Hand-over after the visit to the museum authority.

They run several houses and want a self-driving guide kiosk: a robot with a touchscreen and a head that pans and tilts. It answers questions aloud, shows the way and drives ahead on tours. They want 30 a year. It is a middle to premium product: it stands among exhibits, but they will compare prices.

**Floors and driving**
- Indoors, on polished stone with friction down to 0.3; ramps of 1 in 12; bevelled sills 12 mm high; open stairs in most halls.
- 1 m/s on tours, and a stop within 500 mm from that speed on the level.
- Eight hours at a mean of 110 W, then recharged within twelve hours with the robot switched on.

**Docks, already ordered**
- Two sprung contacts, 54 mm apart and 120 mm above the floor, give 8 A to a 25.6 V battery. An infrared beacon sits 192 mm up, on the centre line.

**Size**
- At most 620 mm wide, 720 deep and 1,700 high; 85 kg. It must turn on the spot inside an 800 mm circle.

**Visitors**
- Portrait 9:16 picture, 20 inch or more, with everything to be touched between 500 and 1,250 mm high, for wheelchair users.
- The face turns at least 50 degrees each way and looks up at least 20.
- Its state must show from the sides and the back.
- A 100 N push at 1,250 mm, from any side, must not topple it. Contact anywhere round its foot must stop it. It will be assessed to ISO 13482.

**Staff**
- After a stop, one person must be able to push it aside. Their own technicians change the battery within half an hour, with hand keys.

We build special machines in small series. Thirty a year will not pay for hard moulds, and two fitters assemble everything.

**Design reasoning**

**What the floor asks**

I take 70 kg, an estimate until the first unit is weighed: 687 N. On a 1 in 12 ramp the slope pulls with 57 N and rolling takes perhaps 14, so each of two drive wheels must push 36 N. On stone at 0.3 the drive wheels must carry a good share of the weight, or the robot will not stop.

Turning inside 800 mm settles where the axle goes. With the wheels 100 mm from the tail of a 651 mm base, the nose would sweep a circle of more than 1,100. I put the axle near the middle, with two castors ahead and two behind. The plan is a shield: bevelled front corners and a narrowing, round back. It sweeps about 710 mm. A square back at the same width would put a corner at 277 and 342 mm from the centre, and sweep 880.

Six wheels on a rigid base do not all touch. At the foot of the ramp a fixed drive wheel would hang 250/12 × 152/402 = 7.9 mm above the floor. So the swivel castors are unsprung, which keeps the laser scanner's plane steady, and each drive wheel has its own sprung arm. It rises 14.5 mm and drops 12.

**Wheels that press down when they brake**

Between the tyre and the battery tray there are 85 mm, and the arm takes 30 of them. A gearmotor lying inboard does not fit, so I buy 24 V, 200 W hub motors with 170 mm tyres. The ramp needs 36 N × 0.085 m = 3.1 N m; they give 5 continuously and 12 at peak. At 112 rpm they run 1 m/s.

Each arm leads forward from a pivot 140 mm behind the axle and only 58 above the floor. Braking therefore adds 58/140 = 0.41 of its own force to the tyre's load. The spring gives 190 N, which is 190 × 100/140 = 136 N at the wheel; with the weight of wheel and arm that makes 175 N. At 0.3 friction each tyre brakes with 0.3 × 175/(1 − 0.12) = 60 N. Two of them slow 70 kg at 1.7 m/s², which takes 294 mm, plus 100 before the brakes hold. The 6 N m brakes can hold 70 N at the tyre, so the floor is the limit.

The arms are milled from 6061, 30 mm thick, with the axle's seat and the pivot's bore cut in one set-up. Each swings on two plastic bushes on a fixed 16 mm C45 shaft. A side force of 140 N on the tyre together with peak drive makes about 29 N m at the pivot. That is 1.5 kN on each bush, 19 mm apart, and 29,000/402 = 72 MPa in the full shaft. At the corners of its set-screw flats I estimate 180 MPa, still to be tested.

**Low weight, then a light mast**

The base plate is 6 mm steel, which the castors' M6 threads need and which puts mass low. The 25.6 V, 40 Ah battery stands on it: 1,024 Wh against 880 for the day. Six pillars carry a 5 mm aluminium deck. Two 30 × 60 extrusions rise from that to the neck plate, and two sheet rails brace the neck plate forward. A 100 N push at 1,250 mm puts 104 N m into the posts' feet, about 1.2 kN on an M8 screw. A self-supporting shell would save the posts, but then every cover taken off for service would weaken the robot.

The scanner looks out through a 20 mm slot between skirt and torso. Its roof also carries safety edges, which leave 15 mm clear.

**A screen for two eye heights**

The 23.8 inch touchscreen leans back 13.5 degrees. Upright, it would face a standing adult's belt. Its picture runs from 614 to 1,126 mm above the floor.

**A neck that cables pass through**

A servo straight under the neck would be simplest, but it would block the way for the head's leads. So it stands beside the neck and drives a hollow shaft, bore 22, through a 2:1 toothed belt. Taking head and yoke as 3 kg at a radius of 100 mm, reaching 60 deg/s in 0.2 s needs 0.16 N m; the drive is rated 1.5. At its 2.3 N m limit the belt pulls 80 N. Someone pulling the head with 100 N loads the two neck bearings with about 505 and 405 N, small against static ratings of about 4.5 and 2.9 kN, and bends the aluminium shaft at 10 MPa.

Tilt is direct, with a bush on the other side. A 1.5 kg head with its centre 60 mm ahead of the axis needs 0.9 N m, against 2 rated. There is no brake, so unpowered it may sink onto its stop.

**Covers without hard moulds**

At thirty a year most large covers are 4 mm ABS, formed and routed. The skirt draws in toward the floor, so it is formed upside down. It parts at its widest place, so that one half pulls off forward and the other rearward. Formed sheet varies, so M4 screws pass through 6.5 mm holes and most covers float 1.25 mm each way. The front panel is lined up with the screen and glued to its bosses in place. Head shells and small housings are nylon powder prints; plates are laser-cut.

**Stopping, and being pushed away**

The stop button has two channels. It removes the driver's torque, drops the contactor, cuts the neck servos and lets the brakes fall in. A separate button lifts the brakes for as long as it is held. Safety edges work a self-resetting relay, so a touch does not strand the robot. The floor sensor in the nose looks down 26 degrees at its steepest, and so sees the floor about 540 mm ahead of the front castors.

**Leads, assembly, service**

Leads run up behind the posts in split rings, and those for the head have a slack loop under the neck. The base is built first, then the deck with its posts is lowered on. Neck, rails, shoulder, screen and electronics rack follow, then skirts and covers, the head, and last the rear door.

To change the battery, the door (six screws) and rear skirt (four, and two plugs) come off. The pack's three leads are undone, two screws of the rear stop are reached through holes in the deck, and the pack slides out by its grip.

**Check against the brief**

- Speed: met, 1 m/s. Stop: met by calculation, 394 mm, or 433 with the ballast below.
- Ramps: met, 3.1 of 5 N m (3.5 with the ballast), 7.9 of 12 mm of travel, and at 0.3 a grip of 0.3 × 175/(1 + 0.12) = 47 N a wheel against 36 (41 with the ballast). Sills: the travel suffices, 12 of 14.5 mm up and 12 × 250/402 = 7.5 of 12 down; castors climbing the bevel are to be tested. On stone at 0.3 I expect square edges above about 3 mm to stop them at a crawl.
- Stairs: met ahead by calculation, 540 mm seen against 394 needed, or 433 with the ballast; corners and reversing, at reduced speed, to be tested.
- Eight hours: met with a new battery, 1,024 against 880 Wh; once it has lost 14 per cent of its capacity, it no longer lasts the day. A larger pack, or a date for its replacement, has to be worked out from the cells' cycle life. Recharge: met, 34 Ah at the 3.7 A left over takes 9.2 hours.
- Dock: met, contacts 54 apart at 120, receiver at 192.
- Size: met, 554 × 651 × 1,513 mm of 620 × 720 × 1,700. Circle: met, about 710 of 800. The larger base must keep to both. Mass: about 70 kg, 80 with the ballast, of 85, to be weighed.
- Screen: met, 23.8 inch of at least 20, and 614 to 1,126 mm high within 500 to 1,250. Stop button: met, it sits on the back at 1,250 − 20 = 1,230 mm, so that its whole 40 mm head is within reach; close under the shoulder, at 1,272 mm, it would be 22 above the limit. Head: met, 60 degrees each way for 50, and 25 up for 20.
- State visible: met, with light strips on the flanks and round the back of the head.
- Answering aloud: two 5 W loudspeakers and three microphones are drawn; speech in a full hall is to be tested.
- 100 N push: **missed**. I put the centre of mass 22 mm behind the axle. Toward the front, 687 × (152 + 22)/1,250 = 96 N before any lean, and I expect about 75. Sideways I expect about 80, since the line between front and rear castor passes only 145 mm out at the centre of mass; with both turned inward it is 120, or about 66 N. Toward the back, with the rear castors turned forward, 687 × (210 − 22)/1,250 = 103 N before any lean, so under 100 with it. The sprung arms also let it lean first, about 4.5 degrees forward or 2 sideways. The base must grow into the unused part of the 800 mm circle, with its castors farther out, and carry ballast that brings the robot to 80 kg, or 785 N: before any lean, the tipping line must lie at least 100 × 1,250/785 = 159 mm from the centre of mass on every side, however the castors are turned. What the lean adds to that has to be worked out; the stop lengthens to 80/(2 × 120) m = 333 mm, plus 100.
- Contact stop all round: **missed** at foot height on the skirt's front corners, on its flanks as far as 100 mm behind the axle, and in the middle of its back. The upper edges, 225 mm high, guard the front and the flanks only as far back as the axle. Both rows must run all the way round, the lower one outside on the skirt; how they pass the sharp front corners, the drop sensors' openings and the dock contacts, and how the robot docks without tripping them, has to be worked out. Scanner and sonars slow it to 0.05 m/s near anything.
- ISO 13482: to be assessed. Two points to raise: each slot spacer hides about 4 degrees from the scanner, and the gap between chin and shoulder closes to about 10 mm at full pan, looking down. The tilt servo's current is limited for that reason. The force on a trapped finger, and what a spacer can hide, must be settled before release; if either is too much, the neck must be longer or the spacers thinner.
- Pushing aside: provided for, effort to be tested. Battery in half an hour: to be tested.
- Tooling: met, no hard moulds. Cost: not costed; parts and the two fitters' hours must be priced for thirty a year.

The model that follows still has the smaller base without ballast and the gaps in its safety edges. We will not release it until both are changed, as it could fall on a visitor or run against one.

design.py (build123d, millimetres) builds the pieces and their assembly, and ends with product, the parts list, where each made piece names the folder of its shop programs. Its other words: bodies: what moves as one, the first standing still; joins: how the copies of a body hold; joints: a tree, each at 0 in the pose drawn; stops: copies that meet at the end of a range; couples: gears, screws, belts and cables; rolls: how it runs on the floor; springs: their two ends; cables: drawn only; order: each copy with the way it comes from, and how far; show: about six seconds of the product at work; along: threaded on before the wire is fixed; in_place: wound, tied or threaded where it sits; yearly: how many are made in a year; spec: the ratings, loads, sizes and flows of such a product; drives: what moves each axis. Part 1 of 5:

FILE: design.py
"""Museum guide robot: a self-driving kiosk with a touchscreen and a head that pans and tilts."""
import math
from bisect import bisect
from functools import cache
from itertools import accumulate

from build123d import *

# x runs to the right, y to the rear, z up; the origin lies on the floor between the drive wheels.
# Right and left are those of a visitor who faces the screen.

# ---------------------------------------------------------------- outside of the torso
WALL = 4  # formed covers
SEAM = 1  # between two covers
BOND = 0.2  # glue line
LEAN = 13.5  # front panel, back from upright
FACE_Y, FACE_Z = -135, 874  # front panel's face, at the middle of the screen
ROOF_SLOPE = 20  # shoulder, rising to the rear
NECK_Y, NECK_FOOT = 116, 1271
SHOULDER_R = 60  # from the front panel into the shoulder
PANEL_W, PANEL_EDGE = 398, 7  # front panel, and the chamfer round it and round the shoulder cap
PANEL_FOOT_V, PANEL_DEPTH = -662, 41  # its lower edge; how far it turns over into the shoulder
BEVEL_X, BEVEL_ANGLE, BLEND = 206, 43, 9  # the bevels beside the front panel: where they start, their angle, their rounding
#        z, half width, y of the widest place, y of the back, fullness of the curve (2 would be an ellipse)
PLAN = [(0, 272, -260, 342, 2.45), (150, 272, -260, 342, 2.45), (250, 272, -255, 342, 2.45), (350, 270, -220, 329, 2.28), (480, 265, -165, 305, 2.16), (620, 257, -120, 291, 2.15),
        (770, 246, -90, 284, 2.15), (1040, 226, -40, 281, 2.15), (1200, 216, -10, 281, 2.15), (1400, 212, 10, 281, 2.15)]
RIM_PLAN = (BEVEL_X, 0, 270, 2.15)  # upper edge of the rim round the shoulder
SKIRT_FOOT, SKIRT_TOP, SLOT_H, SLOT_END_Y = 32, 207, 20, 35
TORSO_FOOT = SKIRT_TOP + SLOT_H
NOSE_Y, NOSE_R = -299, 1050  # the skirt's front, in plan
SKIRT_DRAFT, SKIRT_TUCK, SKIRT_CORNER_R = 8, 14, 12  # it draws in toward the floor: straight, and curved
SKIRT_BEVEL, BEVEL_TUCK = ((204, -279), (271, -217)), 0.25  # its bevels draw in by so much more
SKIRT_SEAM_Y = -185  # at the widest place, so that one part pulls off forward and the other rearward
CHIN_Y, CHIN_Z, CHIN_R, CHIN_BLEND = -303, 246, 850, 12  # ledge at the front panel's foot
DOOR_W, DOOR_TOP, DOOR_SCREW_X, DOOR_SCREW_Z = 238, 1193, 109, (345, 775, 1163)
VENT_W, VENT_H, VENT_Z = 140, 8, (262, 278, 294, 1062, 1078, 1094)
BUTTON_X, RELEASE_X, BUTTON_Z, HOUSING_SCREW_Z = 52, 84, 1230, (1210, 1268)  # stop button between power and reset, its whole head within 1250; the brake release beside them
RIB_Z, RIB_T, RIB_X, RIB_Y, RIB_R = (1196, 1252), 4, 96, 265, 180  # they bear a blow on the stop button

# front panel, in its own plane: u to the right, v up from the middle of the screen
SCREEN_W, SCREEN_H, BEZEL, SCREEN_R = 296, 527, 9, 3.5
WINDOW_W, WINDOW_H = SCREEN_W + 4, SCREEN_H + 4
GRILLE_W, GRILLE_H, GRILLE_V, GRILLE_T = 342, 134, -359, 1
CHEST = [(-91, 340), (91, 340), (91, 321), (54, 282), (-54, 282), (-91, 321)]
CHEST_R, CAMERA_U, CAMERA_V, CAMERA_D, THERMAL_EYE = 8, 25, 313, 18, (25, 22, 9)
CHEST_BEVEL, CHEST_TILT = 6.5, 6  # rim of the recess, whose upper part leans back with the shoulder
CHEST_BACK, CHEST_LAP, CAMERA_BOARD, CAMERA_HOLES = -20, 8, 30, 24
PINHOLE_U, PINHOLE_V, PINHOLE_D, MIC_Y, MIC_D = 90, 286, 2.5, -17, 7

# flank panels, seen from the side: y, z
BAND, BAND_CORNER_R = 11, 14  # dark gap round the panel
FLANK_FOOT, FLANK_FOOT_Y, FLANK_LEAN, FLANK_DROP = 325, -149, 11, 72  # its upper edge runs so far under the shoulder
BAND_WIDE_Y, BAND_DROP = 125, 38  # the upper gap widens to the rear
LINER_LAP, LINER_X, LINER_WINDOW = 10, 100, ((70, 540), (150, 540), (150, 1020), (105, 1020))
LINER_BACK = 2 * WALL + BOND / 2  # its inner face, under the skin
LIGHT_W = 8
FLANK_LIGHTS = [((-42, 498), (30, 1086)), ((66, 1138), (205, 1189)), ((-15, 453), (235, 453))]
LEAD_YZ, LEAD_HOLE, JUNCTION, JUNCTION_YZ = [(-40, 514), (118, 1157), (10, 453)], 8.5, (24, 14, 9), (10, 580)  # the lights' plugs pass the holes

# shoulder cap, in its own plane: u to the right, v to the rear from the neck
CAP_T, POCKET_DEPTH, POCKET_U, POCKET_V, POCKET_RIM, POCKET_R, POCKET_BEVEL = 8, 4, 56, -99, 26, 10, 3
NECK_D, NECK_HOLE, NECK_HOLE_BEVEL = 60, (67, 75), 1.5

# skirt
SONAR_Z, SONAR_D, SONAR_PITCH, EYE_Z, EYE_D = 170, 20, 23, 192, 7
REAR_EYE_Z = 60
NOTCH_U, NOTCH_W, NOTCH_TOP, NOTCH_END, NOTCH_BACK, NOTCH_SLOPE = 188, 26, 72, -226, -236, 12  # through the skirt; the niche behind it

# safety edges, black: five lengths in the top of the scanner's slot run round the torso's foot, ahead of all that is rigid;
# three more on the base plate's rim are pressed by the skirt, which stands 2 clear of them and bends in when it meets a foot
EDGE_PROUD, EDGE_DEEP, EDGE_END_Y, EDGE_NOSE_R, EDGE_TUCK = 5, 10, 0, 1550, -4
EDGE_CORNER_R, EDGE_NOTCH, EDGE_LINK = 2, 22, 5  # the lengths end square at each corner, where a link runs through a notch behind them
TOE_EDGE_X, TAIL_EDGE_Y = 135, (100, 280)

# head, about its tilt axis: x to the right, y to the rear, z up
TILT_Z, HEAD_PAN, GAZE = 1375, -5, 10  # the middle of the tilt looks so far up, to a visitor's face
HEAD_WALL, HEAD_SEAM_Y = 2.5, -44
FACE_FRONT, FACE_R = -104, 340  # the face is curved about an upright axis
#             y, half width, bottom, top, height of the widest line
HEAD_ROWS = [(-110, 127, -77, 133, 5), (-75, 130, -76, 137, 8), (-40, 131, -71, 138, 13), (-5, 126, -64, 134, 18), (30, 114, -54, 122, 24), (60, 96, -41, 104, 28),
             (82, 74, -26, 86, 30), (95, 52, -9, 68, 30), (102, 30, 7, 53, 30), (105, 10, 22, 38, 30)]
HEAD_FULLNESS = (2.55, 4.4)  # above and below the widest line
VISOR_W, VISOR_FOOT, VISOR_TOP, VISOR_WIDEST, VISOR_CORNER, VISOR_T = 238, -60, 110, 10, 30, 3
BROW_W, BROW_H, BROW_Z, BROW_PROUD, BROW_WINDOW = 104, 40, 106, 2, (86, 20)
LENSES = ((-35, 8), (-13, 10), (19, 10), (36, 8))  # x, diameter
HEAD_LIGHT_Z, HEAD_LIGHT_Y, HEAD_LIGHT_H, HEAD_LIGHT_T = 52, 18, 6, 2
NECK_SLOT, NECK_SLOT_Y = (64, 146), 7  # it leaves a finger 25 before and behind the neck at both ends of the tilt

# ---------------------------------------------------------------- screws and sheet
CLEAR = {2.5: 2.9, 3: 3.4, 4: 4.5, 5: 5.5, 6: 6.6, 8: 9}
PILOT = {2.2: 1.7, 2.9: 2.3, 3.5: 2.8}  # for screws that cut their own thread
INSERT_HOLE = {3: 4, 4: 5}
FLOAT_HOLE, SCREW_FLANGE = 6.5, (9.4, 0.8)  # covers float 1.25 each way under M4 screws to ISO 7380-2
THIN, SHEET, PLATE, BEND_R = 2, 3, 5, {2: 2, 3: 4, 4: 5}
BRACKET_T, BRACKET_W, BRACKET_H, BRACKET_HOLE, BRACKET_FOOT, BRACKET_HOLES, BRACKET_LEAN, BRACKET_GAP = 4, 16, 25, 18, 35, (17, 28), 3.5, 0.25

# ---------------------------------------------------------------- base
BASE_Z, BASE_T, BASE_INSET = 86, 6, 28  # as thick as the castors' M6 threads need
BASE_TOP, DECK_Z, DECK_INSET, CEILING_INSET = BASE_Z + BASE_T, SKIRT_TOP - PLATE, 6, 9
WHEEL_D, WHEEL_W, WHEEL_X, HUB_D, AXLE_D, AXLE_FLAT, AXLE_L = 170, 45, 195, 136, 16, 6.5, 60
WHEEL_BAY = [(300, -91), (168, -91, 6), (168, -38, 4), (98, -38, 6), (98, 14, 6), (131, 14, 4), (131, 92, 6), (300, 92)]
ARM_X, ARM_W, PIVOT_Y, PIVOT_Z = 152, 30, 140, 58  # the arms lead from a low pivot, so that braking presses the tyres onto the floor
BUMP, DROOP = 6, 5  # the wheels rise 14.5 and drop 12
AXLE_AT = (-PIVOT_Y, WHEEL_D / 2 - PIVOT_Z)  # from the pivot: to the rear, up
CLAMP_GAP, CLAMP, CLAMP_HOLES, ARM_NOSE = 0.5, (52, 30, 10), (34, 16), 29
SPRING_SEAT, ARM_BACK, ARM_BELLY, ARM_EYE, TAIL_SEAT, ARM_END = (-100, 47), 20, -6, 16, (50, 13), 62  # from the pivot
ARM_CHAMFER = 0.4  # round both flanks
BUSH, BUSH_LIP, ARM_PLAY = (16.05, 18, 12, 24), 1, 0.2  # bore, outside, length, flange; the flange's thickness, and the play beside each
ARM_ROOM = ARM_W + 2 * (BUSH_LIP + ARM_PLAY)  # each block is set so far from the shaft's end, and locked by its set screw
CROSS_D, CROSS_L, CROSS_PLAY, CROSS_FLAT_L, CROSS_THREAD = 16, 2 * ARM_X + ARM_ROOM, 0.03, 12, 12  # drawn bar, h9
SHAFT_WASHER, BLOCK_SET_SCREW = (25, 6.4, 1.5), (6, 10)
BLOCK, BLOCK_HOLES, BLOCK_X = (45, 45, 20), 30, ARM_X - ARM_ROOM / 2  # length, height, thickness; its outer face
SPRING_D, SPRING_WIRE, SPRING_COILS, SPRING_FREE = 32, 4, 10, 109  # 190 N as fitted: 175 N on each wheel, which leaves half of the weight on the castors
GUIDE_D, GUIDE_SPIGOT, GUIDE_TIP, GUIDE_L, GUIDE_FLANGE = 23, 14, 10, 76, (34, 4)  # tapered, so that the spring may lean
BUFFER, BUFFER_AHEAD = (20, 10, 6, 15), 1.5  # the bump buffer swings back under the guide as it rises
SPRING_L = DECK_Z - GUIDE_FLANGE[1] - PIVOT_Z - SPRING_SEAT[1]
CASTOR_XY, CASTOR_D, CASTOR_W, CASTOR_TRAIL, CASTOR_PLATE, CASTOR_HOLES = [(188, -172), (88, 230)], 63, 22, 20, (60, 2.5), 48  # as far out as they swivel inside the skirt
PILLAR_XY, PILLAR_D, PILLAR_THREAD = [(135, -222), (176, 112), (135, 190)], 16, 15
BATTERY, BATTERY_Y, TERMINAL_X, TERMINAL_Z, BATTERY_GRIP = (170, 330, 100), 35, 62, 150, (76, 24, 24)
TRAY_SIDE, STOP_W, STOP_FOOT, STOP_LIP, STOP_HOLE, STOP_SET = 30, 80, 28, 22, (25, 19), 1.5
BATTERY_PAD, PAD_GAP = (70, 14, 4), 3  # foam, squeezed by a quarter
CHARGE_Y, CHARGE_Z, CHARGE_X, CHARGE_BOSS, CHARGE_FACE, CHARGE_FLANGE = 311, 120, 27, 24, 336, (100, 56)
CONTACT_HEAD, CONTACT_SHANK, CONTACT_FLAT, CONTACT_STEM = (20, 5), (10, 21), (4, 10), 43  # flat: from the axis, length
LUG, WASHER, SPRING_WASHER, CONTACT_NUT = (11.6, 0.75, 21, 4.3), (12, 6.4, 1.6), (11.8, 6.1, 1.6), 5.2  # lug: palm, thickness, reach, sleeve
CHARGE_PLUG, CHARGE_PLUG_YZ, PLUG_EYE = (24, 10, 10), (305, 152), (8, 3)  # eye: width, wall
DROP_SENSOR, DROP_TILT, FLANGE_T = (22, 12, 6), 45, 3
HOLDER_X, HOLDER_T, HOLDER_Y, HOLDER_TOP = (164, 238), 6, -160, 120

# ---------------------------------------------------------------- deck and frame
SCANNER, SCANNER_Y, SCANNER_Z, SCANNER_HOLES = (60, 50, 54, 86), -215, 155, (44, 20)  # width, base height, dome, height
SCANNER_FOOT, SCANNER_FOOT_HOLES = 35, (18, 24)
VEE_APEX, VEE_END, VEE_W, SPACER_D, SPACER_AT = -146, (231, 68), 16, 10, (152, -208)  # wall behind the scanner's field
GROMMET_XY, GROMMET = [(102, 0), (102, 40), (62, 246)], (19, 25, 31, 27)  # bore, hole, flange, lip
POST, POST_X, POST_CORES, POST_THREAD, POST_TOP = (30, 60), 125, 30, 20, 1135  # extrusion with slot 8
POST_SLOT, SLOT_LIP = [(4.1, 0), (4.1, 2.1), (8.25, 2.1), (8.25, 4.6), (4, 9)], 2.1  # half a slot: across, deep
POST_PIN, PIN_PROUD, PIN_HOLE, MOUNT_PIN_Z, RACK_PIN_Z = (5, 35), 5, 5.2, 865, 960  # the screen and the rack hang on dowels
NECK_PLATE = [(166, 2, 6), (166, -44, 6), (205, -44, 6), (205, 30, 30), (176, 110, 30), (146, 190, 30), (104, 235, 30), (60, 258, 30)]
NECK_PLATE_TOP, PLATE_WINDOW = POST_TOP + PLATE, (62, 40)
RAIL_X, RAIL_FRONT, RAIL_DEEP, RAIL_FLANGE, RAIL_SPAN = 166, -18, 40, 28, (-630, 248)
RAIL_FOOT, RAIL_HEAD = (-258, -218), (-14, 28)  # y of its end flanges
BOSS_U, BOSS_V, BOSS_D = 179, (-610, -330, -50, 230), 18
MONITOR, MONITOR_W, VESA, GASKET_T = (325, 555, 42), -16.5, 100, 3  # VESA 100; the bezel's edge squeezes the foam to 1.85
MOUNT_H, MOUNT_Z, MOUNT_PLAY = 140, (830, 900), 0.2
SPEAKER_U, SPEAKER, SPEAKER_CUT, SPEAKER_HOLES = 104, (66, 33), 61, 53
BOX_H, BOX_FRONT, BOX_DEEP, BOX_WALL, BOX_HOLES = 90, -10, 70, 3, 56
CAP_POST_XY, CAP_POST_D, CAP_PAD, FELT_D, FELT_T, FELT_GRIP = [(120, 40), (80, 205)], 16, 36, 100, 3, 0.2

# ---------------------------------------------------------------- electronics
RACK_W, RACK_Z, RACK_SCREW_Z, SHELF = 280, (330, 1030), (360, 680, 1000), (104, 102)
RACK_Y = NECK_Y + POST[1] / 2 + SHEET
FAN, FAN_BORE, FAN_HOLES, FAN_Y = (80, 25), 76, 71.5, 203
BOARD_T, BOARD_LIFT, BOARD_EDGE, STANDOFF_D = 1.6, 7, 5, 4.2
POWER_BOARD, POWER_BOARD_Z, CONTROL_BOARD, CONTROL_BOARD_Z = (160, 110), 515, (160, 90), 972
POWER_PLUGS, CONTROL_PLUGS = (  # along the boards' edges, on the right and the left
    {name: (side * size[0] / 2, y) for side, plugs in zip((-1, 1), edges) for name, y in plugs.items()} for size, edges in (
        (POWER_BOARD, ({"inlet": -33, "charge": -12, "converters": 9, "link out": 34}, {"contactor": -35, "edge": -20, "driver": -3, "buttons": 25})),
        (CONTROL_BOARD, ({"supply": -31.5, "link in": -19.25, "fans": -3.5, "right lights": 9.25, "head light": 17.5, "servos": 28.5},
                         {"CAN": -30, "USB": -16.5, "rear sensors": -3, "front sensors": 9.5, "left lights": 20.5, "home": 30.5}))))
PEG_D, PLUG_PEGS = 3, {"charge": [(7.15, 0)], "converters": [(7.15, -4.2), (7.15, 4.2)], "link out": [(5.15, 0)], "link in": [(5.15, 0)]}  # Mini-Fit Jr. and Micro-Fit 3.0
INLET_PITCH, INLET_DEPTH = 7.2, 6  # XT60, whose plug goes so much deeper in than the others
LANE_X, LANE_Y, LANE_PITCH, RING, RING_Z = 128, 158, 6, (112, 36, 44, 2), (455, 575, 778, 925)  # cable rings: inner x, width, depth, wall
DECK_RING = (96, -38)  # under the deck
EAR, EAR_T, PLUG = 10, 2, (8, 7)
#        width, height, depth, sockets on the right and the left, cooling grooves
UNITS = {"Wheel driver": (150, 90, 31, 3, 4, 9), "Computer": (190, 120, 55, 1, 8, 14), "Converter": (74, 46, 30, 3, 1, 6), "Amplifier": (74, 46, 22, 1, 3, 0),
         "Router": (74, 46, 24, 1, 1, 0), "Hub": (74, 46, 18, 1, 5, 0), "Contactor": (44, 40, 50, 1, 2, 0), "Main fuse": (56, 26, 24, 1, 2, 0), "Gyro": (34, 26, 12, 0, 1, 0),
         "Minus bar": (44, 30, 20, 1, 2, 0), "Edge relay": (44, 30, 24, 3, 3, 0)}
DRIVER_Z, COLUMN_X, COLUMN_Z, COMPUTER_Z = 397, 55, (608, 678, 748), 854

# ---------------------------------------------------------------- neck
BEARING, BEARING_RACE, BEARING_Z, BEARING_SEAT = (30, 47, 9), 35, (1139, 1184), 46.98  # 6906 in a 47 N7 seat
LOWER_BEARING, LOWER_RACE, LOWER_SEAT, BEARING_FLOAT = (30, 42, 7), 34, 42.02, 0.5  # 6806, free to slide in a 42 G7 seat
HOUSING_D, HOUSING_Z, HOUSING_FLANGE, HOUSING_RELIEF, HOUSING_LIP, HOUSING_PCD = 56, (1136, 1199), (84, 7), 43, 39, 72
SHAFT_D, SPACER_END, SPACER_PILOT = 29.99, (33, 3), 42.2  # 30 g6; the long spacer is centred by the housing until the shaft is in
CLIP_GROOVE, CLIP_Z = (49.5, 1.85), BEARING_Z[1] + BEARING[2]  # DIN 472
SHAFT_Z, SHAFT_BORE, SHAFT_COLLAR, SHAFT_FLANGE, SHAFT_FLAT, SHAFT_THREAD = 1098, 22, 34, (52, 6), (14, 35), 11  # M30 x 1.5
NECK_Z, NECK_BORE, NECK_SPIGOTS, NECK_PCD, YOKE_PCD = 1212, 30, (32, 35), 42, 46
DISC_Z, DISC_D, FLAG, PAN_STOP, DOWEL_D = 1128, 86, (10, 52), 65, 6
BELT_PITCH, BELT_W, BELT_TEETH, NECK_TEETH, SERVO_TEETH = 3, 9, 100, 60, 30  # HTD 3M
PULLEY_L, PULLEY_HUB, PULLEY_FLANGE = 20.2, 7.5, 1.2
PULLEY_Z, LOCK_NUT = DISC_Z - PULLEY_L, (45, 9)  # KMK 6
SERVO, SERVO_NOSE, SERVO_HOLES, HORN, HORN_PCD = (33.5, 58.5, 44), 17, [(13, -13), (13, 37)], (26, 6), 22
SERVO_PLATE, SERVO_SLOTS, TENSION = (80, 70), 31, 4
STUB_FLANGE, STUB_D, STUB_L, STUB_FLAT, STUB_PILOT, STUB_TIP = (30, 3), 8, 26.5, (3.5, 9), (8, 2), (6, 6)
PAN_BUSH, STAY, STAY_AT, STAY_THREAD = (6, 8, 4, 12), (8, 35), (23, 12), 10  # second bearing of the servo's pulley, on two stays
HOME_R, HOME_HOLES = 59, 22

# ---------------------------------------------------------------- inside the head
YOKE_Z, YOKE_X, YOKE_W, YOKE_TOP, TILT_BUSH = -43, 62, 50, 47, (8, 10, 5.5, 15)
TILT_STOP, TILT_STOP_R, TILT_STOP_D = 18, 26, 10  # the head of an M6 screw to ISO 4762
WEB_Y, WING_X, WING_Z, WING_END = -66, YOKE_X + HORN[1], (-18, 36), 20
WEB = [(112, -42, 8), (112, -22, 5), (62, -22), (62, 86, 4), (80, 92, 4), (80, 106, 6), (48, 119, 6)]
LUG_XZ, TUBE_XZ, LUG_D, TUBE_D, TUBE_FLOOR = [(104, -32), (72, 100)], [(84, -32), (40, 85)], 11, 11, 26.5
DISPLAY, DISPLAY_Z, DISPLAY_HOLES, DISPLAY_BOSS, DEPTH_CAMERA, DEPTH_HOLES = (184, 120, 10), 20, 75, (8, 2), (90, 25, 25), 45

FACE = Location((0, FACE_Y, FACE_Z), (90 - LEAN, 0, 0))
ROOF = Location((0, NECK_Y, NECK_FOOT), (ROOF_SLOPE, 0, 0))
NECK = Location((0, NECK_Y, 0), (0, 0, HEAD_PAN))
HEAD = NECK * Pos(0, 0, TILT_Z)
LOW = (Align.CENTER, Align.CENTER, Align.MIN)
HIGH = (Align.CENTER, Align.CENTER, Align.MAX)
SIDES = (1, -1)
UP, DOWN, TO_RIGHT, TO_LEFT, TO_FRONT, TO_REAR = Rot(0, 0, 0), Rot(180, 0, 0), Rot(0, 90, 0), Rot(0, -90, 0), Rot(90, 0, 0), Rot(-90, 0, 0)


def sin(degrees):
    return math.sin(math.radians(degrees))


def cos(degrees):
    return math.cos(math.radians(degrees))


def tan(degrees):
    return math.tan(math.radians(degrees))


# ================================================================ the torso's skin
def face_y(z, depth=0):
    """Where the front panel's plane, or one so far behind it, lies at a height."""
    return FACE_Y + (z - FACE_Z) * tan(LEAN) + depth / cos(LEAN)


def roof_z(y, depth=0):
    """Height of the shoulder's plane, or of one so far under it."""
    return NECK_FOOT + (y - NECK_Y) * tan(ROOF_SLOPE) - depth / cos(ROOF_SLOPE)


def shoulder_corner(depth):
    """Where those two planes meet: y, z."""
    y = face_y(roof_z(0, depth), depth) / (1 - tan(LEAN) * tan(ROOF_SLOPE))
    return y, roof_z(y, depth)


def plan_at(z):
    """The row of PLAN at any height, on a fair curve through its rows."""
    k = min(max(bisect([row[0] for row in PLAN], z) - 1, 0), len(PLAN) - 2)
    before, a, b, after = PLAN[max(k - 1, 0)], PLAN[k], PLAN[k + 1], PLAN[min(k + 2, len(PLAN) - 1)]
    h = b[0] - a[0]
    t = (z - a[0]) / h
    return [(1 + 2 * t) * (1 - t) ** 2 * a[i] + t * t * (3 - 2 * t) * b[i]
            + h * t * (1 - t) * ((1 - t) * (b[i] - before[i]) / (b[0] - before[0]) - t * (after[i] - a[i]) / (after[0] - a[0])) for i in (1, 2, 3, 4)]


def off_plan(x, y, half, widest, back, n):
    """How far a point lies outside a plan's curve."""
    u, v = abs(x) / half, max(y - widest, 0) / (back - widest)
    size = (u ** n + v ** n) ** (1 / n) + 1e-9
    return (size - 1) / (math.hypot((u / size) ** (n - 1) / half, (v / size) ** (n - 1) / (back - widest)) + 1e-12)


def on_plan(turn, half, widest, back, n):
    """The point of a plan's curve so many degrees from its widest place toward the back."""
    size = (abs(cos(turn)) ** n + sin(turn) ** n) ** (1 / n)
    return half * cos(turn) / size, widest + (back - widest) * sin(turn) / size


def off_bevel(x, y, z):
    """How far a point lies outside the bevel, which runs up beside the front panel and on round the shoulder."""
    cy, cz = shoulder_corner(SHOULDER_R)
    turn = min(max(math.degrees(math.atan2(z - cz, cy - y)), LEAN), 90 - ROOF_SLOPE)
    front, top = ((cy - y) * cos(a) + (z - cz) * sin(a) for a in (LEAN, 90 - ROOF_SLOPE))
    depth = SHOULDER_R - max(front, top, (cy - y) * cos(turn) + (z - cz) * sin(turn))
    return off_plan(x, y, *RIM_PLAN) * sin(BEVEL_ANGLE) - (depth - PANEL_EDGE) * cos(BEVEL_ANGLE)


def off_skin(x, y, z):
    """How far a point lies outside the torso: its flank and its bevel, with the edge between them rounded."""
    a, b = off_plan(x, y, *plan_at(z)), off_bevel(x, y, z)
    return max(a, b) + max(BLEND - abs(a - b), 0) ** 3 / (6 * BLEND ** 2)


def meet(surface, start, way, reach=600):
    """Where a line from inside meets a surface, and the surface's normal there."""
    near, far = 0, reach
    for _ in range(26):
        middle = (near + far) / 2
        near, far = (middle, far) if surface(*(s + w * middle for s, w in zip(start, way))) < 0 else (near, middle)
    x, y, z = (s + w * near for s, w in zip(start, way))
    slope = [surface(x + i, y + j, z + k) - surface(x - i, y - j, z - k) for i, j, k in ((0.1, 0, 0), (0, 0.1, 0), (0, 0, 0.1))]
    return Vector(x, y, z), Vector(*slope).normalized()


SKIN_LEVELS = [45 * math.sinh(4.02 * k / 72) - 8 for k in range(73)]  # sections under the shoulder, close together over the rim


def section_point(level, turn):
    """The skin's point and normal in a section so far under the shoulder, so many degrees round from the front."""
    return meet(off_skin, (0, NECK_Y, NECK_FOOT - level), (sin(turn), -cos(turn), -cos(turn) * section_rise(level)))


def section_rise(level):
    """Sections lie along the shoulder at the top, and level at the foot."""
    return tan(ROOF_SLOPE) * cos(90 * level / SKIN_LEVELS[-1]) ** 2


@cache
def flank_section(level):
    """The right side's points, close together over the bevel's edge."""
    z = NECK_FOOT - level
    for _ in range(8):
        half = plan_at(z)[0]
        y = face_y(z, PANEL_EDGE + (half - BEVEL_X) * tan(BEVEL_ANGLE))
        z = NECK_FOOT - level + (y - NECK_Y) * section_rise(level)
    near_rim = math.exp(-level / 22)
    edge = math.degrees(math.atan2(half, NECK_Y - y - 20 * near_rim))
    fine = math.degrees(12 + 14 * near_rim) / math.hypot(half, NECK_Y - y)
    first = math.degrees(math.atan2(BEVEL_X - 45, NECK_Y - face_y(z) + 35))
    before, after = math.asinh((edge - first) / fine), math.asinh((160 - edge) / fine)
    return [section_point(level, edge + fine * math.sinh((after + before) / 2 * k / 32 + (after - before) / 2 * (k / 32) ** 2)) for k in range(-32, 33)]


def lofted(sections, inset, way):
    """A solid behind the smooth face that runs through sections, so far inside them."""
    points = [[point - normal * inset for point, normal in section] for section in sections]
    return Solid.extrude(Face.make_surface_from_array_of_points(points, tol=0.05, min_deg=3, max_deg=3), way)


@cache
def skin(inset):
    """The torso's right side as one solid, so far inside its outer face."""
    return lofted([flank_section(level) for level in SKIN_LEVELS], inset, (-250, -38, 28))


@cache
def back_section(level):
    return [section_point(level, turn) for turn in range(116, 245, 4)]


@cache
def back(inset):
    """The torso's back, likewise."""
    return lofted([back_section(level) for level in SKIN_LEVELS], inset, (0, -200, 0))


# ================================================================ shapes and patterns that many pieces use
def block(x0, x1, y0, y1, z0, z1):
    """A box between two corners, to cut or trim with."""
    return Solid.make_box(x1 - x0, y1 - y0, z1 - z0, Plane((x0, y0, z0)))


def rounded_polygon(corners):
    """A sketch through corners (x, y), or (x, y, radius) where they are rounded."""
    if sum(a[0] * b[1] - b[0] * a[1] for a, b in zip(corners, [*corners[1:], corners[0]])) < 0:
        corners = corners[::-1]
    with BuildSketch(mode=Mode.PRIVATE) as sketch:
        Polygon(*(corner[:2] for corner in corners), align=None)
        for x, y, radius in (corner for corner in corners if len(corner) > 2):
            fillet(sketch.vertices().sort_by_distance((x, y, 0))[0], radius)
    return sketch.sketch


def symmetric(half):
    """Corners of the right half, and back down the left."""
    return [*half, *((-x, *rest) for x, *rest in half[::-1])]


def slot_between(a, b, width):
    """A sketch of a slot from one centre to another."""
    with BuildSketch(mode=Mode.PRIVATE) as sketch:
        SlotCenterPoint(((a[0] + b[0]) / 2, (a[1] + b[1]) / 2), b, width)
    return sketch.sketch


def arc_slot(radius, middle, swing, width):
    """A sketch of a slot round the origin, so many degrees each way from its middle."""
    with BuildSketch(mode=Mode.PRIVATE) as sketch:
        SlotArc(Edge.make_circle(radius, start_angle=middle - swing, end_angle=middle + swing), width)
    return sketch.sketch


def sheet_section(path, thickness):
    """Section of a bent sheet that lies left of a path."""
    points, radius = [Vector(point) for point in path], BEND_R[thickness]
    lefts = [Vector(0, 0, 1).cross(b - a).normalized() for a, b in zip(points, points[1:])]
    near, far = [], []
    for point, a, b in zip(points, [lefts[0], *lefts], [*lefts, lefts[-1]]):
        turn, other = a.cross(b).Z, point + (a + b) * thickness / (1 + a.dot(b))
        near.append((point.X, point.Y, radius + thickness * (turn > 0))[:3 if turn else 2])
        far.append((other.X, other.Y, radius + thickness * (turn < 0))[:3 if turn else 2])
    return rounded_polygon(near + far[::-1])


def turned(profile):
    """Adds what a profile of (radius, z) sweeps about z."""
    revolve(Plane.XZ * rounded_polygon(profile), Axis.Z)


def from_side(outline, start):
    """All that lies right of x = start behind an outline in y, z."""
    return extrude(Plane.YZ.offset(start) * outline, amount=300 - start, dir=(1, 0, 0), mode=Mode.PRIVATE)


def from_front(outline, start, end):
    """A prism along y behind an outline in x, z."""
    return extrude(Plane.XZ.offset(-start) * outline, amount=end - start, dir=(0, 1, 0), mode=Mode.PRIVATE)


def punch(places, diameter):
    """Holes in a plate's sketch, under places or at points."""
    with Locations(*((place.position.X, place.position.Y) if isinstance(place, Location) else place for place in places)):
        Circle(diameter / 2, mode=Mode.SUBTRACT)


def drill(places, diameter, depth=12):
    """Holes through a wall, each along its place's axis."""
    with Locations(*places):
        Cylinder(diameter / 2, 2 * depth, mode=Mode.SUBTRACT)


def bore(places, diameter, depth):
    """Blind holes under places."""
    with Locations(*places):
        Cylinder(diameter / 2, depth, align=HIGH, mode=Mode.SUBTRACT)


def left_hand(right):
    with BuildPart() as left:
        add(mirror(right, about=Plane.YZ, mode=Mode.PRIVATE))
    return left.part


def pairs(points):
    """Each point, and its like on the left."""
    return [(side * x, *rest) for x, *rest in points for side in SIDES]


def corners(width, height):
    return pairs([(width / 2, height / 2), (width / 2, -height / 2)])


def ring(diameter, count=4, start=45):
    return [(diameter / 2 * cos(start + 360 * k / count), diameter / 2 * sin(start + 360 * k / count)) for k in range(count)]


def at(points, z, turn=UP):
    """Places at a height; what is put there comes from the place's +z."""
    return [Pos(x, y, z) * turn for x, y in points]


def at_front(points, y, turn=TO_REAR):
    return [Pos(x, y, z) * turn for x, z in points]


def each(outer, inner):
    return [a * b for a in outer for b in inner]


def sunk(places, depth):
    return [place * Pos(0, 0, -depth) for place in places]


def seat(point, normal):
    """A place on an upright face: z along its normal, x level."""
    return Location(Plane(point, Vector(0, 0, 1).cross(Vector(normal)), normal))


def mirrored(place):
    """The same place on the left side."""
    p, n = place.position, Plane(place).z_dir
    return seat((-p.X, p.Y, p.Z), (-n.X, n.Y, n.Z))


def both_sides(places):
    return [*places, *map(mirrored, places)]


# ================================================================ where things sit
def on_flank(y, z):
    return seat(*meet(off_skin, (0, y, z), (1, 0, 0)))


def on_back(x, z):
    return seat(*meet(off_skin, (x, NECK_Y, z), (0, 1, 0)))


def skirt_inset(z):
    down = (SKIRT_TOP - z) / (SKIRT_TOP - SKIRT_FOOT)
    return SKIRT_DRAFT * down + SKIRT_TUCK * down * abs(down)


def off_skirt(x, y, z):
    """How far a point lies outside the skirt, away from its rounded corners."""
    (x0, y0), (x1, y1) = SKIRT_BEVEL
    nose = math.hypot(x, y - NOSE_Y - NOSE_R) - NOSE_R
    bevel = ((abs(x) - x0) * (y1 - y0) - (y - y0) * (x1 - x0)) / math.hypot(x1 - x0, y1 - y0) + BEVEL_TUCK * skirt_inset(z)
    return max(nose, bevel, off_plan(x, y, *plan_at(SKIRT_TOP))) + skirt_inset(z)


def on_skirt(x, y, z):
    """The place on the skirt that lies in the direction of x, y."""
    return seat(*meet(off_skirt, (0, 0, z), tuple(Vector(x, y).normalized())))


def bracket_hole(lean):
    return Pos(0, 0, BRACKET_HOLE) * Rot(lean - 90, 0, 0)


def bracket_behind(place, plate, wall=WALL):
    """A cover bracket on a plate at that height, standing or hanging, behind a place on a cover."""
    point, normal, up = (place * Pos(0, 0, -wall - BRACKET_GAP)).position, Plane(place).z_dir, Vector(0, 0, place.position.Z - plate).normalized()
    return Location(Plane((point.X, point.Y, plate), normal.cross(up), up))


def cover_screws(brackets, lean, wall=WALL):
    return each(brackets, [bracket_hole(lean) * Pos(0, 0, wall + BRACKET_GAP)])


def foot_screws(brackets):
    return each(brackets, at([(0, -y) for y in BRACKET_HOLES], BRACKET_T))


# covers
CEILING_TOP, CEILING_Z = TORSO_FOOT, TORSO_FOOT - PLATE
LINER_H = CEILING_Z - SKIRT_TOP
DECK_BRACKETS = [bracket_behind(place, SKIRT_TOP) for place in both_sides([on_flank(y, SKIRT_TOP + BRACKET_HOLE) for y in (215, 285)])]
CEILING_BRACKETS = [bracket_behind(place, CEILING_TOP) for place in both_sides([on_flank(-190, CEILING_TOP + BRACKET_HOLE)])]
SHOULDER_BRACKETS = [bracket_behind(place, NECK_PLATE_TOP) for place in both_sides([on_flank(-32, NECK_PLATE_TOP + BRACKET_HOLE)])]
LINER_BRACKETS = [bracket_behind(place, NECK_PLATE_TOP, LINER_BACK) for place in both_sides([on_back(138, NECK_PLATE_TOP + BRACKET_HOLE)])]
SKIRT_BRACKETS = [bracket_behind(place, DECK_Z) for place in both_sides([on_skirt(x, y, DECK_Z - BRACKET_HOLE) for x, y in ((255, -100), (105, 300))])]
HOLDER_BRACKETS = [bracket_behind(place, BASE_TOP, HOLDER_T) for place in both_sides([seat((HOLDER_X[1], HOLDER_Y, BASE_TOP + BRACKET_HOLE), (1, 0, 0))])]
SIDE_SCREWS = cover_screws(DECK_BRACKETS + CEILING_BRACKETS, 0) + cover_screws(SHOULDER_BRACKETS, BRACKET_LEAN)
LINER_SCREWS = cover_screws(LINER_BRACKETS, 0, LINER_BACK)
REAR_SKIRT_SCREWS, HOLDER_SCREWS = cover_screws(SKIRT_BRACKETS, BRACKET_LEAN), cover_screws(HOLDER_BRACKETS, 0, HOLDER_T)
FLANK_SCREWS = both_sides([on_flank(58, 1078), on_flank(-2, 493), on_back(138, 493)])
DOOR_SCREWS = both_sides([on_back(DOOR_SCREW_X, z) for z in DOOR_SCREW_Z])
HOUSING_SCREWS = both_sides([on_back(DOOR_SCREW_X, z) for z in HOUSING_SCREW_Z])
LINER_INSERTS = sunk(FLANK_SCREWS + DOOR_SCREWS + HOUSING_SCREWS, WALL)
LIGHT_LEADS, JUNCTION_HOLE = [on_flank(*lead) for lead in LEAD_YZ], on_flank(*JUNCTION_YZ)
STOP_BUTTON, BUTTONS = on_back(0, BUTTON_Z), [on_back(x, BUTTON_Z) for x in (BUTTON_X, -BUTTON_X, -RELEASE_X)]
FRONT_SONARS = [on_skirt(0, -1, SONAR_Z), *both_sides([on_skirt(237, -250, SONAR_Z)])]
REAR_SONARS = [on_skirt(0, 1, SONAR_Z), *both_sides([on_skirt(150, 265, SONAR_Z)])]
BEACON, FLOOR_EYES = on_skirt(0, 1, EYE_Z), [on_skirt(0, -1, EYE_Z), on_skirt(0, 1, REAR_EYE_Z)]
PINHOLES = at(pairs([(PINHOLE_U, PINHOLE_V)]), 0)
MIC_HOLE = FACE.inverse() * Pos(0, MIC_Y, roof_z(MIC_Y)) * Rot(ROOF_SLOPE, 0, 0)
MICROPHONES = each([FACE], [*sunk(PINHOLES, WALL), MIC_HOLE * Pos(0, 0, -1)])
CAMERAS = at(pairs([(CAMERA_U, CAMERA_V)]), CHEST_BACK)
CAMERA_SCREWS = each(CAMERAS, at(corners(CAMERA_HOLES, CAMERA_HOLES)[::3], -BOARD_T, DOWN))
BOSSES = each([FACE], at(pairs([(BOSS_U, v) for v in BOSS_V]), RAIL_FRONT, DOWN))

# base
WHEELS = [seat((side * WHEEL_X, 0, WHEEL_D / 2), (side, 0, 0)) for side in SIDES]
ARMS = [seat((side * ARM_X, PIVOT_Y, PIVOT_Z), (1, 0, 0)) for side in SIDES]
ON_CLAMP = Pos(AXLE_AT[0], AXLE_AT[1] - AXLE_FLAT) * TO_FRONT  # these lie in the arm's frame
ON_BUFFERS = [Pos(x, y) * TO_REAR for x, y in ((SPRING_SEAT[0] - BUFFER_AHEAD, SPRING_SEAT[1]), TAIL_SEAT)]
CLAMPS = each(ARMS, [ON_CLAMP])
CLAMP_SCREWS = each(CLAMPS, at(corners(*CLAMP_HOLES), CLAMP[2]))
CROSS_SHAFT = seat((0, PIVOT_Y, PIVOT_Z), (1, 0, 0))
BUSHES = each(ARMS, [turn * Pos(0, 0, ARM_W / 2) for turn in (UP, DOWN)])  # one in each flank
BLOCKS, SHAFT_ENDS = ([seat((side * x, PIVOT_Y, PIVOT_Z), (side, 0, 0)) for side in SIDES] for x in (BLOCK_X, CROSS_L / 2))
ON_BLOCK = [Pos(x, BASE_Z - PIVOT_Z, -BLOCK[2] / 2) * TO_REAR for x, in pairs([(BLOCK_HOLES / 2,)])]
UNDER_BLOCK = Pos(0, BASE_Z - PIVOT_Z - BLOCK[1], -BLOCK[2] / 2) * TO_FRONT
BLOCK_SCREWS = each(BLOCKS, sunk(ON_BLOCK, -BASE_T))
BLOCK_SET_SCREWS = each(BLOCKS, [Pos(0, -AXLE_FLAT - BLOCK_SET_SCREW[1], -BLOCK[2] / 2) * TO_FRONT])
SPRING_XY = pairs([(ARM_X, PIVOT_Y + SPRING_SEAT[0])])
CASTORS = at(pairs(CASTOR_XY), BASE_Z, Rot(0, 0, -90))
CASTOR_SCREWS = each(CASTORS, at(corners(CASTOR_HOLES, CASTOR_HOLES), -CASTOR_PLATE[1], DOWN))
BATTERY_AT = Pos(0, BATTERY_Y, BASE_TOP + THIN)
BATTERY_DATA = Pos(TERMINAL_X, BATTERY_Y + BATTERY[1] / 2 + 8, TERMINAL_Z + 26) * TO_REAR
BATTERY_STOPS = [BATTERY_AT * Rot(0, 0, turn) * Pos(0, BATTERY[1] / 2) for turn in (0, 180)]
STOP_SCREWS = each(BATTERY_STOPS, at(pairs([STOP_HOLE]), SHEET))
CONTACTS = at_front(pairs([(CHARGE_X, CHARGE_Z)]), CHARGE_FACE)
CHARGE_SOCKET, ON_CHARGE_PLUG = Pos(0, CHARGE_FACE, CHARGE_Z) * TO_REAR, Pos(0, *CHARGE_PLUG_YZ)
DROP_EYES = at(pairs([(NOTCH_U, NOTCH_BACK - NOTCH_SLOPE / 2)]), NOTCH_TOP - NOTCH_SLOPE / 2, Rot(180 - DROP_TILT, 0, 0))

# deck and frame
SCANNER_BACK = Pos(0, SCANNER_Y + SCANNER[0] / 2, DECK_Z)
SCANNER_SCREWS = at_front(pairs([(SCANNER_HOLES[0] / 2, SCANNER_Z + SCANNER_HOLES[1] - DECK_Z)]), SHEET)  # from SCANNER_BACK
SCANNER_FOOT_SCREWS = at(pairs([SCANNER_FOOT_HOLES]), -SHEET, DOWN)

VEE_XY = [(0, VEE_APEX + 2), *pairs([(VEE_END[0] * share, VEE_APEX + (VEE_END[1] - VEE_APEX) * share) for share in (0.45, 0.9)])]
POSTS = at(pairs([(POST_X, NECK_Y)]), SKIRT_TOP)
CORE_XY = pairs([(POST_X, NECK_Y + side * POST_CORES / 2) for side in SIDES])
RAIL_FOOT_XY = pairs([(RAIL_X - RAIL_FLANGE / 2, y) for y in (RAIL_FOOT[0] + 10, RAIL_FOOT[1] - 10)])
RAIL_HEAD_XY = pairs([(RAIL_X + THIN + RAIL_FLANGE / 2, y) for y in (RAIL_HEAD[0] + 10, RAIL_HEAD[1] - 10)])
SPACER_XY = pairs([SPACER_AT])
DECK_RINGS = [Pos(side * DECK_RING[0], DECK_RING[1], DECK_Z) * Rot(180, 0, 90 - side * 90) for side in SIDES]
MOUNT = FACE * Pos(0, 0, MONITOR_W - MONITOR[2])
MOUNT_X = POST_X + POST[0] / 2 + MOUNT_PLAY + THIN
MOUNT_SCREWS = [Pos(side * MOUNT_X, NECK_Y - POST_CORES / 2, z) * turn for z in MOUNT_Z for side, turn in zip(SIDES, (TO_RIGHT, TO_LEFT))]
MOUNT_PINS = [Pos(side * (POST_X + POST[0] / 2), NECK_Y, MOUNT_PIN_Z) * turn for side, turn in zip(SIDES, (TO_RIGHT, TO_LEFT))]
RACK_PINS = at_front(pairs([(POST_X, RACK_PIN_Z)]), NECK_Y + POST[1] / 2)
VESA_SCREWS = at(corners(VESA, VESA), -THIN, DOWN)  # from MOUNT
SPEAKER_BOX = FACE * Pos(0, GRILLE_V, BOX_FRONT)
SPEAKERS = at(pairs([(SPEAKER_U, 0)]), 0)  # these lie in the box's frame
SPEAKER_SCREWS = each(SPEAKERS, at(corners(SPEAKER_HOLES, SPEAKER_HOLES), 0.8))
BOX_SCREWS = [Pos(side * (RAIL_X + THIN), v, RAIL_FRONT - BOX_FRONT - 22) * turn for v in (BOX_HOLES / 2, -BOX_HOLES / 2) for side, turn in zip(SIDES, (TO_RIGHT, TO_LEFT))]


def on_rack(x, z, lift=0):
    return seat((x, RACK_Y + lift, z), (0, 1, 0))


def unit_holes(kind):
    """Screws through the ears of a boxed unit: four for a large one, two across the corners for a small one."""
    width, height = UNITS[kind][:2]
    holes = at(corners(width - 2 * EAR, height + EAR), EAR_T)
    return holes if width > 100 else holes[::3]


def board_holes(size):
    return corners(size[0] - 2 * BOARD_EDGE, size[1] - 2 * BOARD_EDGE)


RACK_UNITS = {"Wheel driver": on_rack(0, DRIVER_Z), "Computer": on_rack(0, COMPUTER_Z),
              **{f"Converter {volts} V": on_rack(COLUMN_X, z) for volts, z in zip((19, 12, 5), COLUMN_Z)},
              **{name: on_rack(-COLUMN_X, z) for name, z in zip(("Amplifier", "Router", "Hub"), COLUMN_Z)}}
DECK_UNITS = {name: Pos(x, y, SKIRT_TOP) * Rot(0, 0, 180)
              for name, x, y in (("Main fuse", 20, 285), ("Contactor", 40, 180), ("Gyro", 0, 0), ("Minus bar", -30, 110), ("Edge relay", 45, 66))}
RACK_UNIT_SCREWS, DECK_UNIT_SCREWS = ([place * hole for name, place in units.items() for hole in unit_holes(name if name in UNITS else "Converter")] for units in (RACK_UNITS, DECK_UNITS))
BOARDS = [on_rack(0, POWER_BOARD_Z, BOARD_LIFT), on_rack(0, CONTROL_BOARD_Z, BOARD_LIFT)]
BOARD_SCREWS = [place * hole for place, size in zip(BOARDS, (POWER_BOARD, CONTROL_BOARD)) for hole in at(board_holes(size), BOARD_T)]
STANDOFFS = sunk(BOARD_SCREWS, BOARD_T + BOARD_LIFT + SHEET)
RINGS = [on_rack(side * RING[0], z) * Rot(0, 0, 90 + side * 90) for z in RING_Z for side in SIDES]
RING_SCREWS, DECK_RING_SCREWS = (each(rings, at([(-8, 0)], RING[3])) for rings in (RINGS, DECK_RINGS))
RACK_SCREWS = at_front(pairs([(POST_X, z) for z in RACK_SCREW_Z]), RACK_Y)
FANS = [Pos(0, FAN_Y, RACK_Z[0]) * DOWN, Pos(0, FAN_Y, RACK_Z[1] + FAN[1]) * DOWN]  # both blow upward
FAN_SCREWS = each([Pos(0, FAN_Y, RACK_Z[0]) * DOWN, Pos(0, FAN_Y, RACK_Z[1])], at(corners(FAN_HOLES, FAN_HOLES), FAN[1]))
SLOT_NUTS = [*sunk(MOUNT_SCREWS, THIN + MOUNT_PLAY + SLOT_LIP), *(place * Rot(0, 0, 90) for place in sunk(RACK_SCREWS, SHEET + SLOT_LIP))]

# neck: the belt's length sets the servo's place, and its teeth the turn of the servo's pulley
NECK_R, SERVO_R = (teeth * BELT_PITCH / math.tau for teeth in (NECK_TEETH, SERVO_TEETH))
BELT_SPAN = 80
for _ in range(8):
    BELT_SLANT = math.asin((NECK_R - SERVO_R) / BELT_SPAN)
    BELT_SPAN = (BELT_TEETH * BELT_PITCH - NECK_R * (math.pi + 2 * BELT_SLANT) - SERVO_R * (math.pi - 2 * BELT_SLANT)) / 2 / math.cos(BELT_SLANT)
BELT_RUN = BELT_SPAN * math.cos(BELT_SLANT)
BELT_PHASE = (math.pi - BELT_SLANT - math.radians(HEAD_PAN)) * NECK_R % BELT_PITCH
SERVO_TURN = math.degrees(math.pi - BELT_SLANT - (BELT_PHASE - BELT_RUN) / SERVO_R) % (360 / SERVO_TEETH)
HOUSING = Pos(0, NECK_Y)
BELT = HOUSING * Pos(0, 0, PULLEY_Z + (PULLEY_L + PULLEY_HUB) / 2) * Rot(0, 0, 90)
SERVO_SEAT = HOUSING * Pos(0, BELT_SPAN, NECK_PLATE_TOP)
PAN_SERVO = SERVO_SEAT * Pos(0, 0, SHEET) * Rot(0, 180, 0)
PAN_HORN = SERVO_SEAT * Pos(0, 0, SHEET) * Rot(0, 0, SERVO_TURN) * Rot(180, 0, 0)
SERVO_PULLEY = HOUSING * Pos(0, BELT_SPAN, PULLEY_Z) * Rot(0, 0, SERVO_TURN)
SERVO_SLOT_XY = pairs([(SERVO_SLOTS, y) for _, y in SERVO_HOLES])
STAYS, BUSH_PLATE = each([SERVO_SEAT], at(pairs([STAY_AT]), 0)), SERVO_SEAT * Pos(0, 0, -STAY[1] - SHEET)
HOUSING_FLANGE_SCREWS = each([HOUSING], at(ring(HOUSING_PCD), NECK_PLATE_TOP + HOUSING_FLANGE[1]))
PAN_DOWEL = HOUSING * Pos(0, HOUSING_PCD / 2, DISC_Z)
HOME = HOUSING * Pos(0, -HOME_R, POST_TOP) * Rot(0, 180, 0)
HOME_SCREWS = each([HOME], at(pairs([(HOME_HOLES / 2, 0)]), 3))

# head, in its own frame
NECK_TOP = TILT_Z + YOKE_Z
TILT_SERVO = seat((YOKE_X, 0, 0), (1, 0, 0))
TILT_IDLER = seat((-YOKE_X - SHEET, 0, 0), (-1, 0, 0))
TILT_STUB = seat((-WING_X - SHEET - STUB_FLANGE[1], 0, 0), (1, 0, 0))
SERVO_SCREWS, HORN_SCREWS = at(pairs(SERVO_HOLES), SHEET), at(ring(HORN_PCD), HORN[1] + SHEET)  # from a servo's face
STUB_SCREWS = each([TILT_STUB], at(ring(HORN_PCD), 0, DOWN))
DISPLAY_SCREWS = at_front([(x, DISPLAY_Z + z) for x, z in corners(DISPLAY_HOLES, DISPLAY_HOLES)] + pairs([(DEPTH_HOLES / 2, BROW_Z)]), WEB_Y + SHEET)
RIM_SCREWS = at_front(pairs(LUG_XZ), WEB_Y + SHEET)
SHELL_SCREWS = at_front(pairs(TUBE_XZ), WEB_Y + SHEET + TUBE_FLOOR)
HEAD_JUNCTION = Pos(44, WEB_Y + SHEET, DISPLAY_Z) * TO_REAR


def on_right(places):
    return [place for place in places if place.position.X > 0]


# ================================================================ side shells, flank panels, rear door
REAR = 380  # behind everything
SIDE_X = DOOR_W / 2 + SEAM


def flank_corners(grow):
    """Front corners of the flank panel, or of an outline so much larger: the lower and the upper one."""
    z0 = FLANK_FOOT - grow
    y0 = FLANK_FOOT_Y - grow / cos(FLANK_LEAN) - grow * tan(FLANK_LEAN)
    drop = FLANK_DROP - grow / cos(ROOF_SLOPE)
    z1 = (roof_z(y0 - z0 * tan(FLANK_LEAN)) - drop) / (1 - tan(FLANK_LEAN) * tan(ROOF_SLOPE))
    return (y0, z0), (y0 + (z1 - z0) * tan(FLANK_LEAN), z1)


def band_corners(grow):
    """Outer edge of the dark gap, from the lower rear end round to the upper one."""
    foot, top = flank_corners(BAND + grow)
    radius, drop = BAND_CORNER_R + BAND + grow, BAND_DROP - grow
    return [(REAR, foot[1]), (*foot, radius), (*top, radius), (BAND_WIDE_Y, roof_z(BAND_WIDE_Y) - drop, 200), (REAR, roof_z(REAR) - drop)]


def side_outline():
    foot = TORSO_FOOT + SEAM / 2
    return rounded_polygon([(face_y(foot, PANEL_EDGE), foot), (SLOT_END_Y, foot, 7), (SLOT_END_Y, SKIRT_TOP + SEAM), (REAR, SKIRT_TOP + SEAM),
                            *band_corners(0), (REAR, roof_z(REAR, PANEL_EDGE)), (*shoulder_corner(PANEL_EDGE), SHOULDER_R - PANEL_EDGE)])


def flank_outline():
    foot, top = flank_corners(0)
    return rounded_polygon([(REAR, foot[1]), (REAR, roof_z(REAR) - FLANK_DROP), (*top, BAND_CORNER_R), (*foot, BAND_CORNER_R)])


def liner_outline():
    return rounded_polygon(band_corners(LINER_LAP)) - rounded_polygon([(*corner, 15) for corner in LINER_WINDOW])


def light_slots(width):
    return [slot_between(a, b, width) for a, b in FLANK_LIGHTS]


@cache
def make_right_side_shell():
    with BuildPart() as shell:
        add(skin(0))
        add(from_side(side_outline(), SIDE_X), mode=Mode.INTERSECT)
        add(skin(WALL), mode=Mode.SUBTRACT)
        drill(on_right(SIDE_SCREWS), FLOAT_HOLE, 6)
    return shell.part


@cache
def make_right_flank_panel():
    with BuildPart() as panel:
        add(skin(0))
        add(from_side(flank_outline() - light_slots(LIGHT_W), SIDE_X), mode=Mode.INTERSECT)
        add(skin(WALL), mode=Mode.SUBTRACT)
        drill(on_right(FLANK_SCREWS + LINER_SCREWS), FLOAT_HOLE, 6)
    return panel.part


@cache
def make_right_flank_liner():
    """Black backing, glued into the side shell: it shows in the gap, and carries the flank panel, its lights and the door."""
    with BuildPart() as liner:
        add(skin(LINER_BACK - WALL))
        add(from_side(liner_outline(), LINER_X), mode=Mode.INTERSECT)
        add(skin(LINER_BACK), mode=Mode.SUBTRACT)
        drill(on_right(LINER_INSERTS), INSERT_HOLE[4])
        drill(on_right(LINER_SCREWS), FLOAT_HOLE)
        drill([*LIGHT_LEADS, JUNCTION_HOLE], LEAD_HOLE)
    return liner.part


@cache
def make_flank_light(number):
    """Flat opal light strip, lying in its slot."""
    with BuildPart() as strip:
        add(skin(0))
        add(from_side(light_slots(LIGHT_W - 0.4)[number], SIDE_X), mode=Mode.INTERSECT)
        add(skin(WALL), mode=Mode.SUBTRACT)
    return strip.part


def make_left_side_shell():
    return left_hand(make_right_side_shell())


def make_left_flank_panel():
    return left_hand(make_right_flank_panel())


def make_left_flank_liner():
    return left_hand(make_right_flank_liner())


def door_vents():
    return [slot_between(((VENT_H - VENT_W) / 2, z), ((VENT_W - VENT_H) / 2, z), VENT_H) for z in VENT_Z]


def make_rear_door():
    with BuildPart() as door:
        add(back(0))
        add(block(-DOOR_W / 2, DOOR_W / 2, 190, REAR, SKIRT_TOP + SEAM, DOOR_TOP), mode=Mode.INTERSECT)
        add(back(WALL), mode=Mode.SUBTRACT)
        add([from_front(vent, 190, REAR) for vent in door_vents()], mode=Mode.SUBTRACT)
        drill(DOOR_SCREWS, FLOAT_HOLE, 6)
    return door.part


def make_stop_housing():
    """Closes the back above the door, and carries the four buttons on flat seats."""
    with BuildPart() as housing:
        add(back(0))
        outline = rounded_polygon([(190, DOOR_TOP + SEAM), (REAR, DOOR_TOP + SEAM), (REAR, roof_z(REAR, PANEL_EDGE)), (190, roof_z(190, PANEL_EDGE))])
        extrude(Plane.YZ * outline, amount=DOOR_W / 2, both=True, mode=Mode.INTERSECT)
        rib = rounded_polygon(symmetric([(RIB_X, 190), (RIB_X, REAR)])) - Pos(0, RIB_Y - RIB_R) * Face(Wire.make_circle(RIB_R))
        add(back(WALL) - [extrude(Pos(0, 0, z) * rib, amount=RIB_T, mode=Mode.PRIVATE) for z in RIB_Z], mode=Mode.SUBTRACT)
        for places, pad, hole in (([STOP_BUTTON], 36, 22.3), (BUTTONS, 26, 16.2)):
            with Locations(*sunk(places, -0.5)):
                Cylinder(pad / 2, WALL, align=HIGH)
            bore(sunk(places, WALL - 0.5), pad - 2, 4)
            drill(places, hole)
        drill(HOUSING_SCREWS, FLOAT_HOLE, 6)
    return housing.part


# ================================================================ front panel
@cache
def panel_body(inset):
    """The solid behind the front panel's face, in the panel's plane; its edges are chamfered and its top turns into the shoulder."""
    turn, depth = 90 - ROOF_SLOPE - LEAN, SHOULDER_R - 4
    top = (FACE.inverse() * Pos(0, *shoulder_corner(SHOULDER_R))).position.Y
    flat = PANEL_W / 2 - PANEL_EDGE - inset * tan(22.5)
    section = rounded_polygon([(-flat - depth + inset, -depth), (flat + depth - inset, -depth), (flat, -inset, 2 * WALL - inset), (-flat, -inset, 2 * WALL - inset)])
    section, hinge = Plane.XZ.offset(-top) * section, Axis((0, top, -SHOULDER_R), (-1, 0, 0))
    chin_r = CHIN_R - inset
    chin = rounded_polygon([(CHIN_R - 40, CHIN_Z - 70), (chin_r, CHIN_Z - 70), (chin_r, CHIN_Z - inset * tan(22.5), 12 - inset), (CHIN_R - 40, CHIN_Z + 40 - inset / cos(45))])
    with BuildPart(mode=Mode.PRIVATE) as body:
        extrude(section, amount=top - PANEL_FOOT_V + 70, dir=(0, -1, 0))
        revolve(section, hinge, turn)
        extrude(section.rotate(hinge, turn), amount=70, dir=(0, cos(turn), -sin(turn)))
        add(FACE.inverse() * Pos(0, CHIN_Y + CHIN_R) * Rot(0, 0, -103) * revolve(Plane.XZ * chin, Axis.Z, 26, mode=Mode.PRIVATE))
        fillet(body.edges().filter_by(GeomType.HYPERBOLA).sort_by(SortBy.LENGTH)[-1], CHIN_BLEND + inset)
        for w in (1, -depth):  # the bevel round the screen runs on into a well, which is routed away
            grow = BEZEL + w + inset / cos(45)
            with BuildSketch(Plane.XY.offset(w)):
                RectangleRounded(WINDOW_W + 2 * grow, WINDOW_H + 2 * grow, SCREEN_R + 6 + inset)
        loft(ruled=True, mode=Mode.SUBTRACT)
        mouth = [e for e in body.edges() if abs(e.center().Z + inset) < 0.01 and abs(e.center().X) < WINDOW_W / 2 + 20 and abs(e.center().Y) < WINDOW_H / 2 + 20]
        fillet(mouth, WALL + 3 - inset)
    return body.part


def chest_outline(grow=0):
    outline = rounded_polygon([(*corner, CHEST_R) for corner in CHEST])
    return offset(outline, grow, mode=Mode.PRIVATE) if grow else outline


def panel_openings():
    with BuildSketch(mode=Mode.PRIVATE) as sketch:
        RectangleRounded(WINDOW_W, WINDOW_H, SCREEN_R)
        add(chest_outline())
        with Locations(*pairs([(SPEAKER_U, GRILLE_V)])):
            Circle(SPEAKER_CUT / 2)
    return sketch.sketch


def grille_pocket():
    return slot_between(((GRILLE_H - GRILLE_W) / 2, GRILLE_V), ((GRILLE_W - GRILLE_H) / 2, GRILLE_V), GRILLE_H + 1)
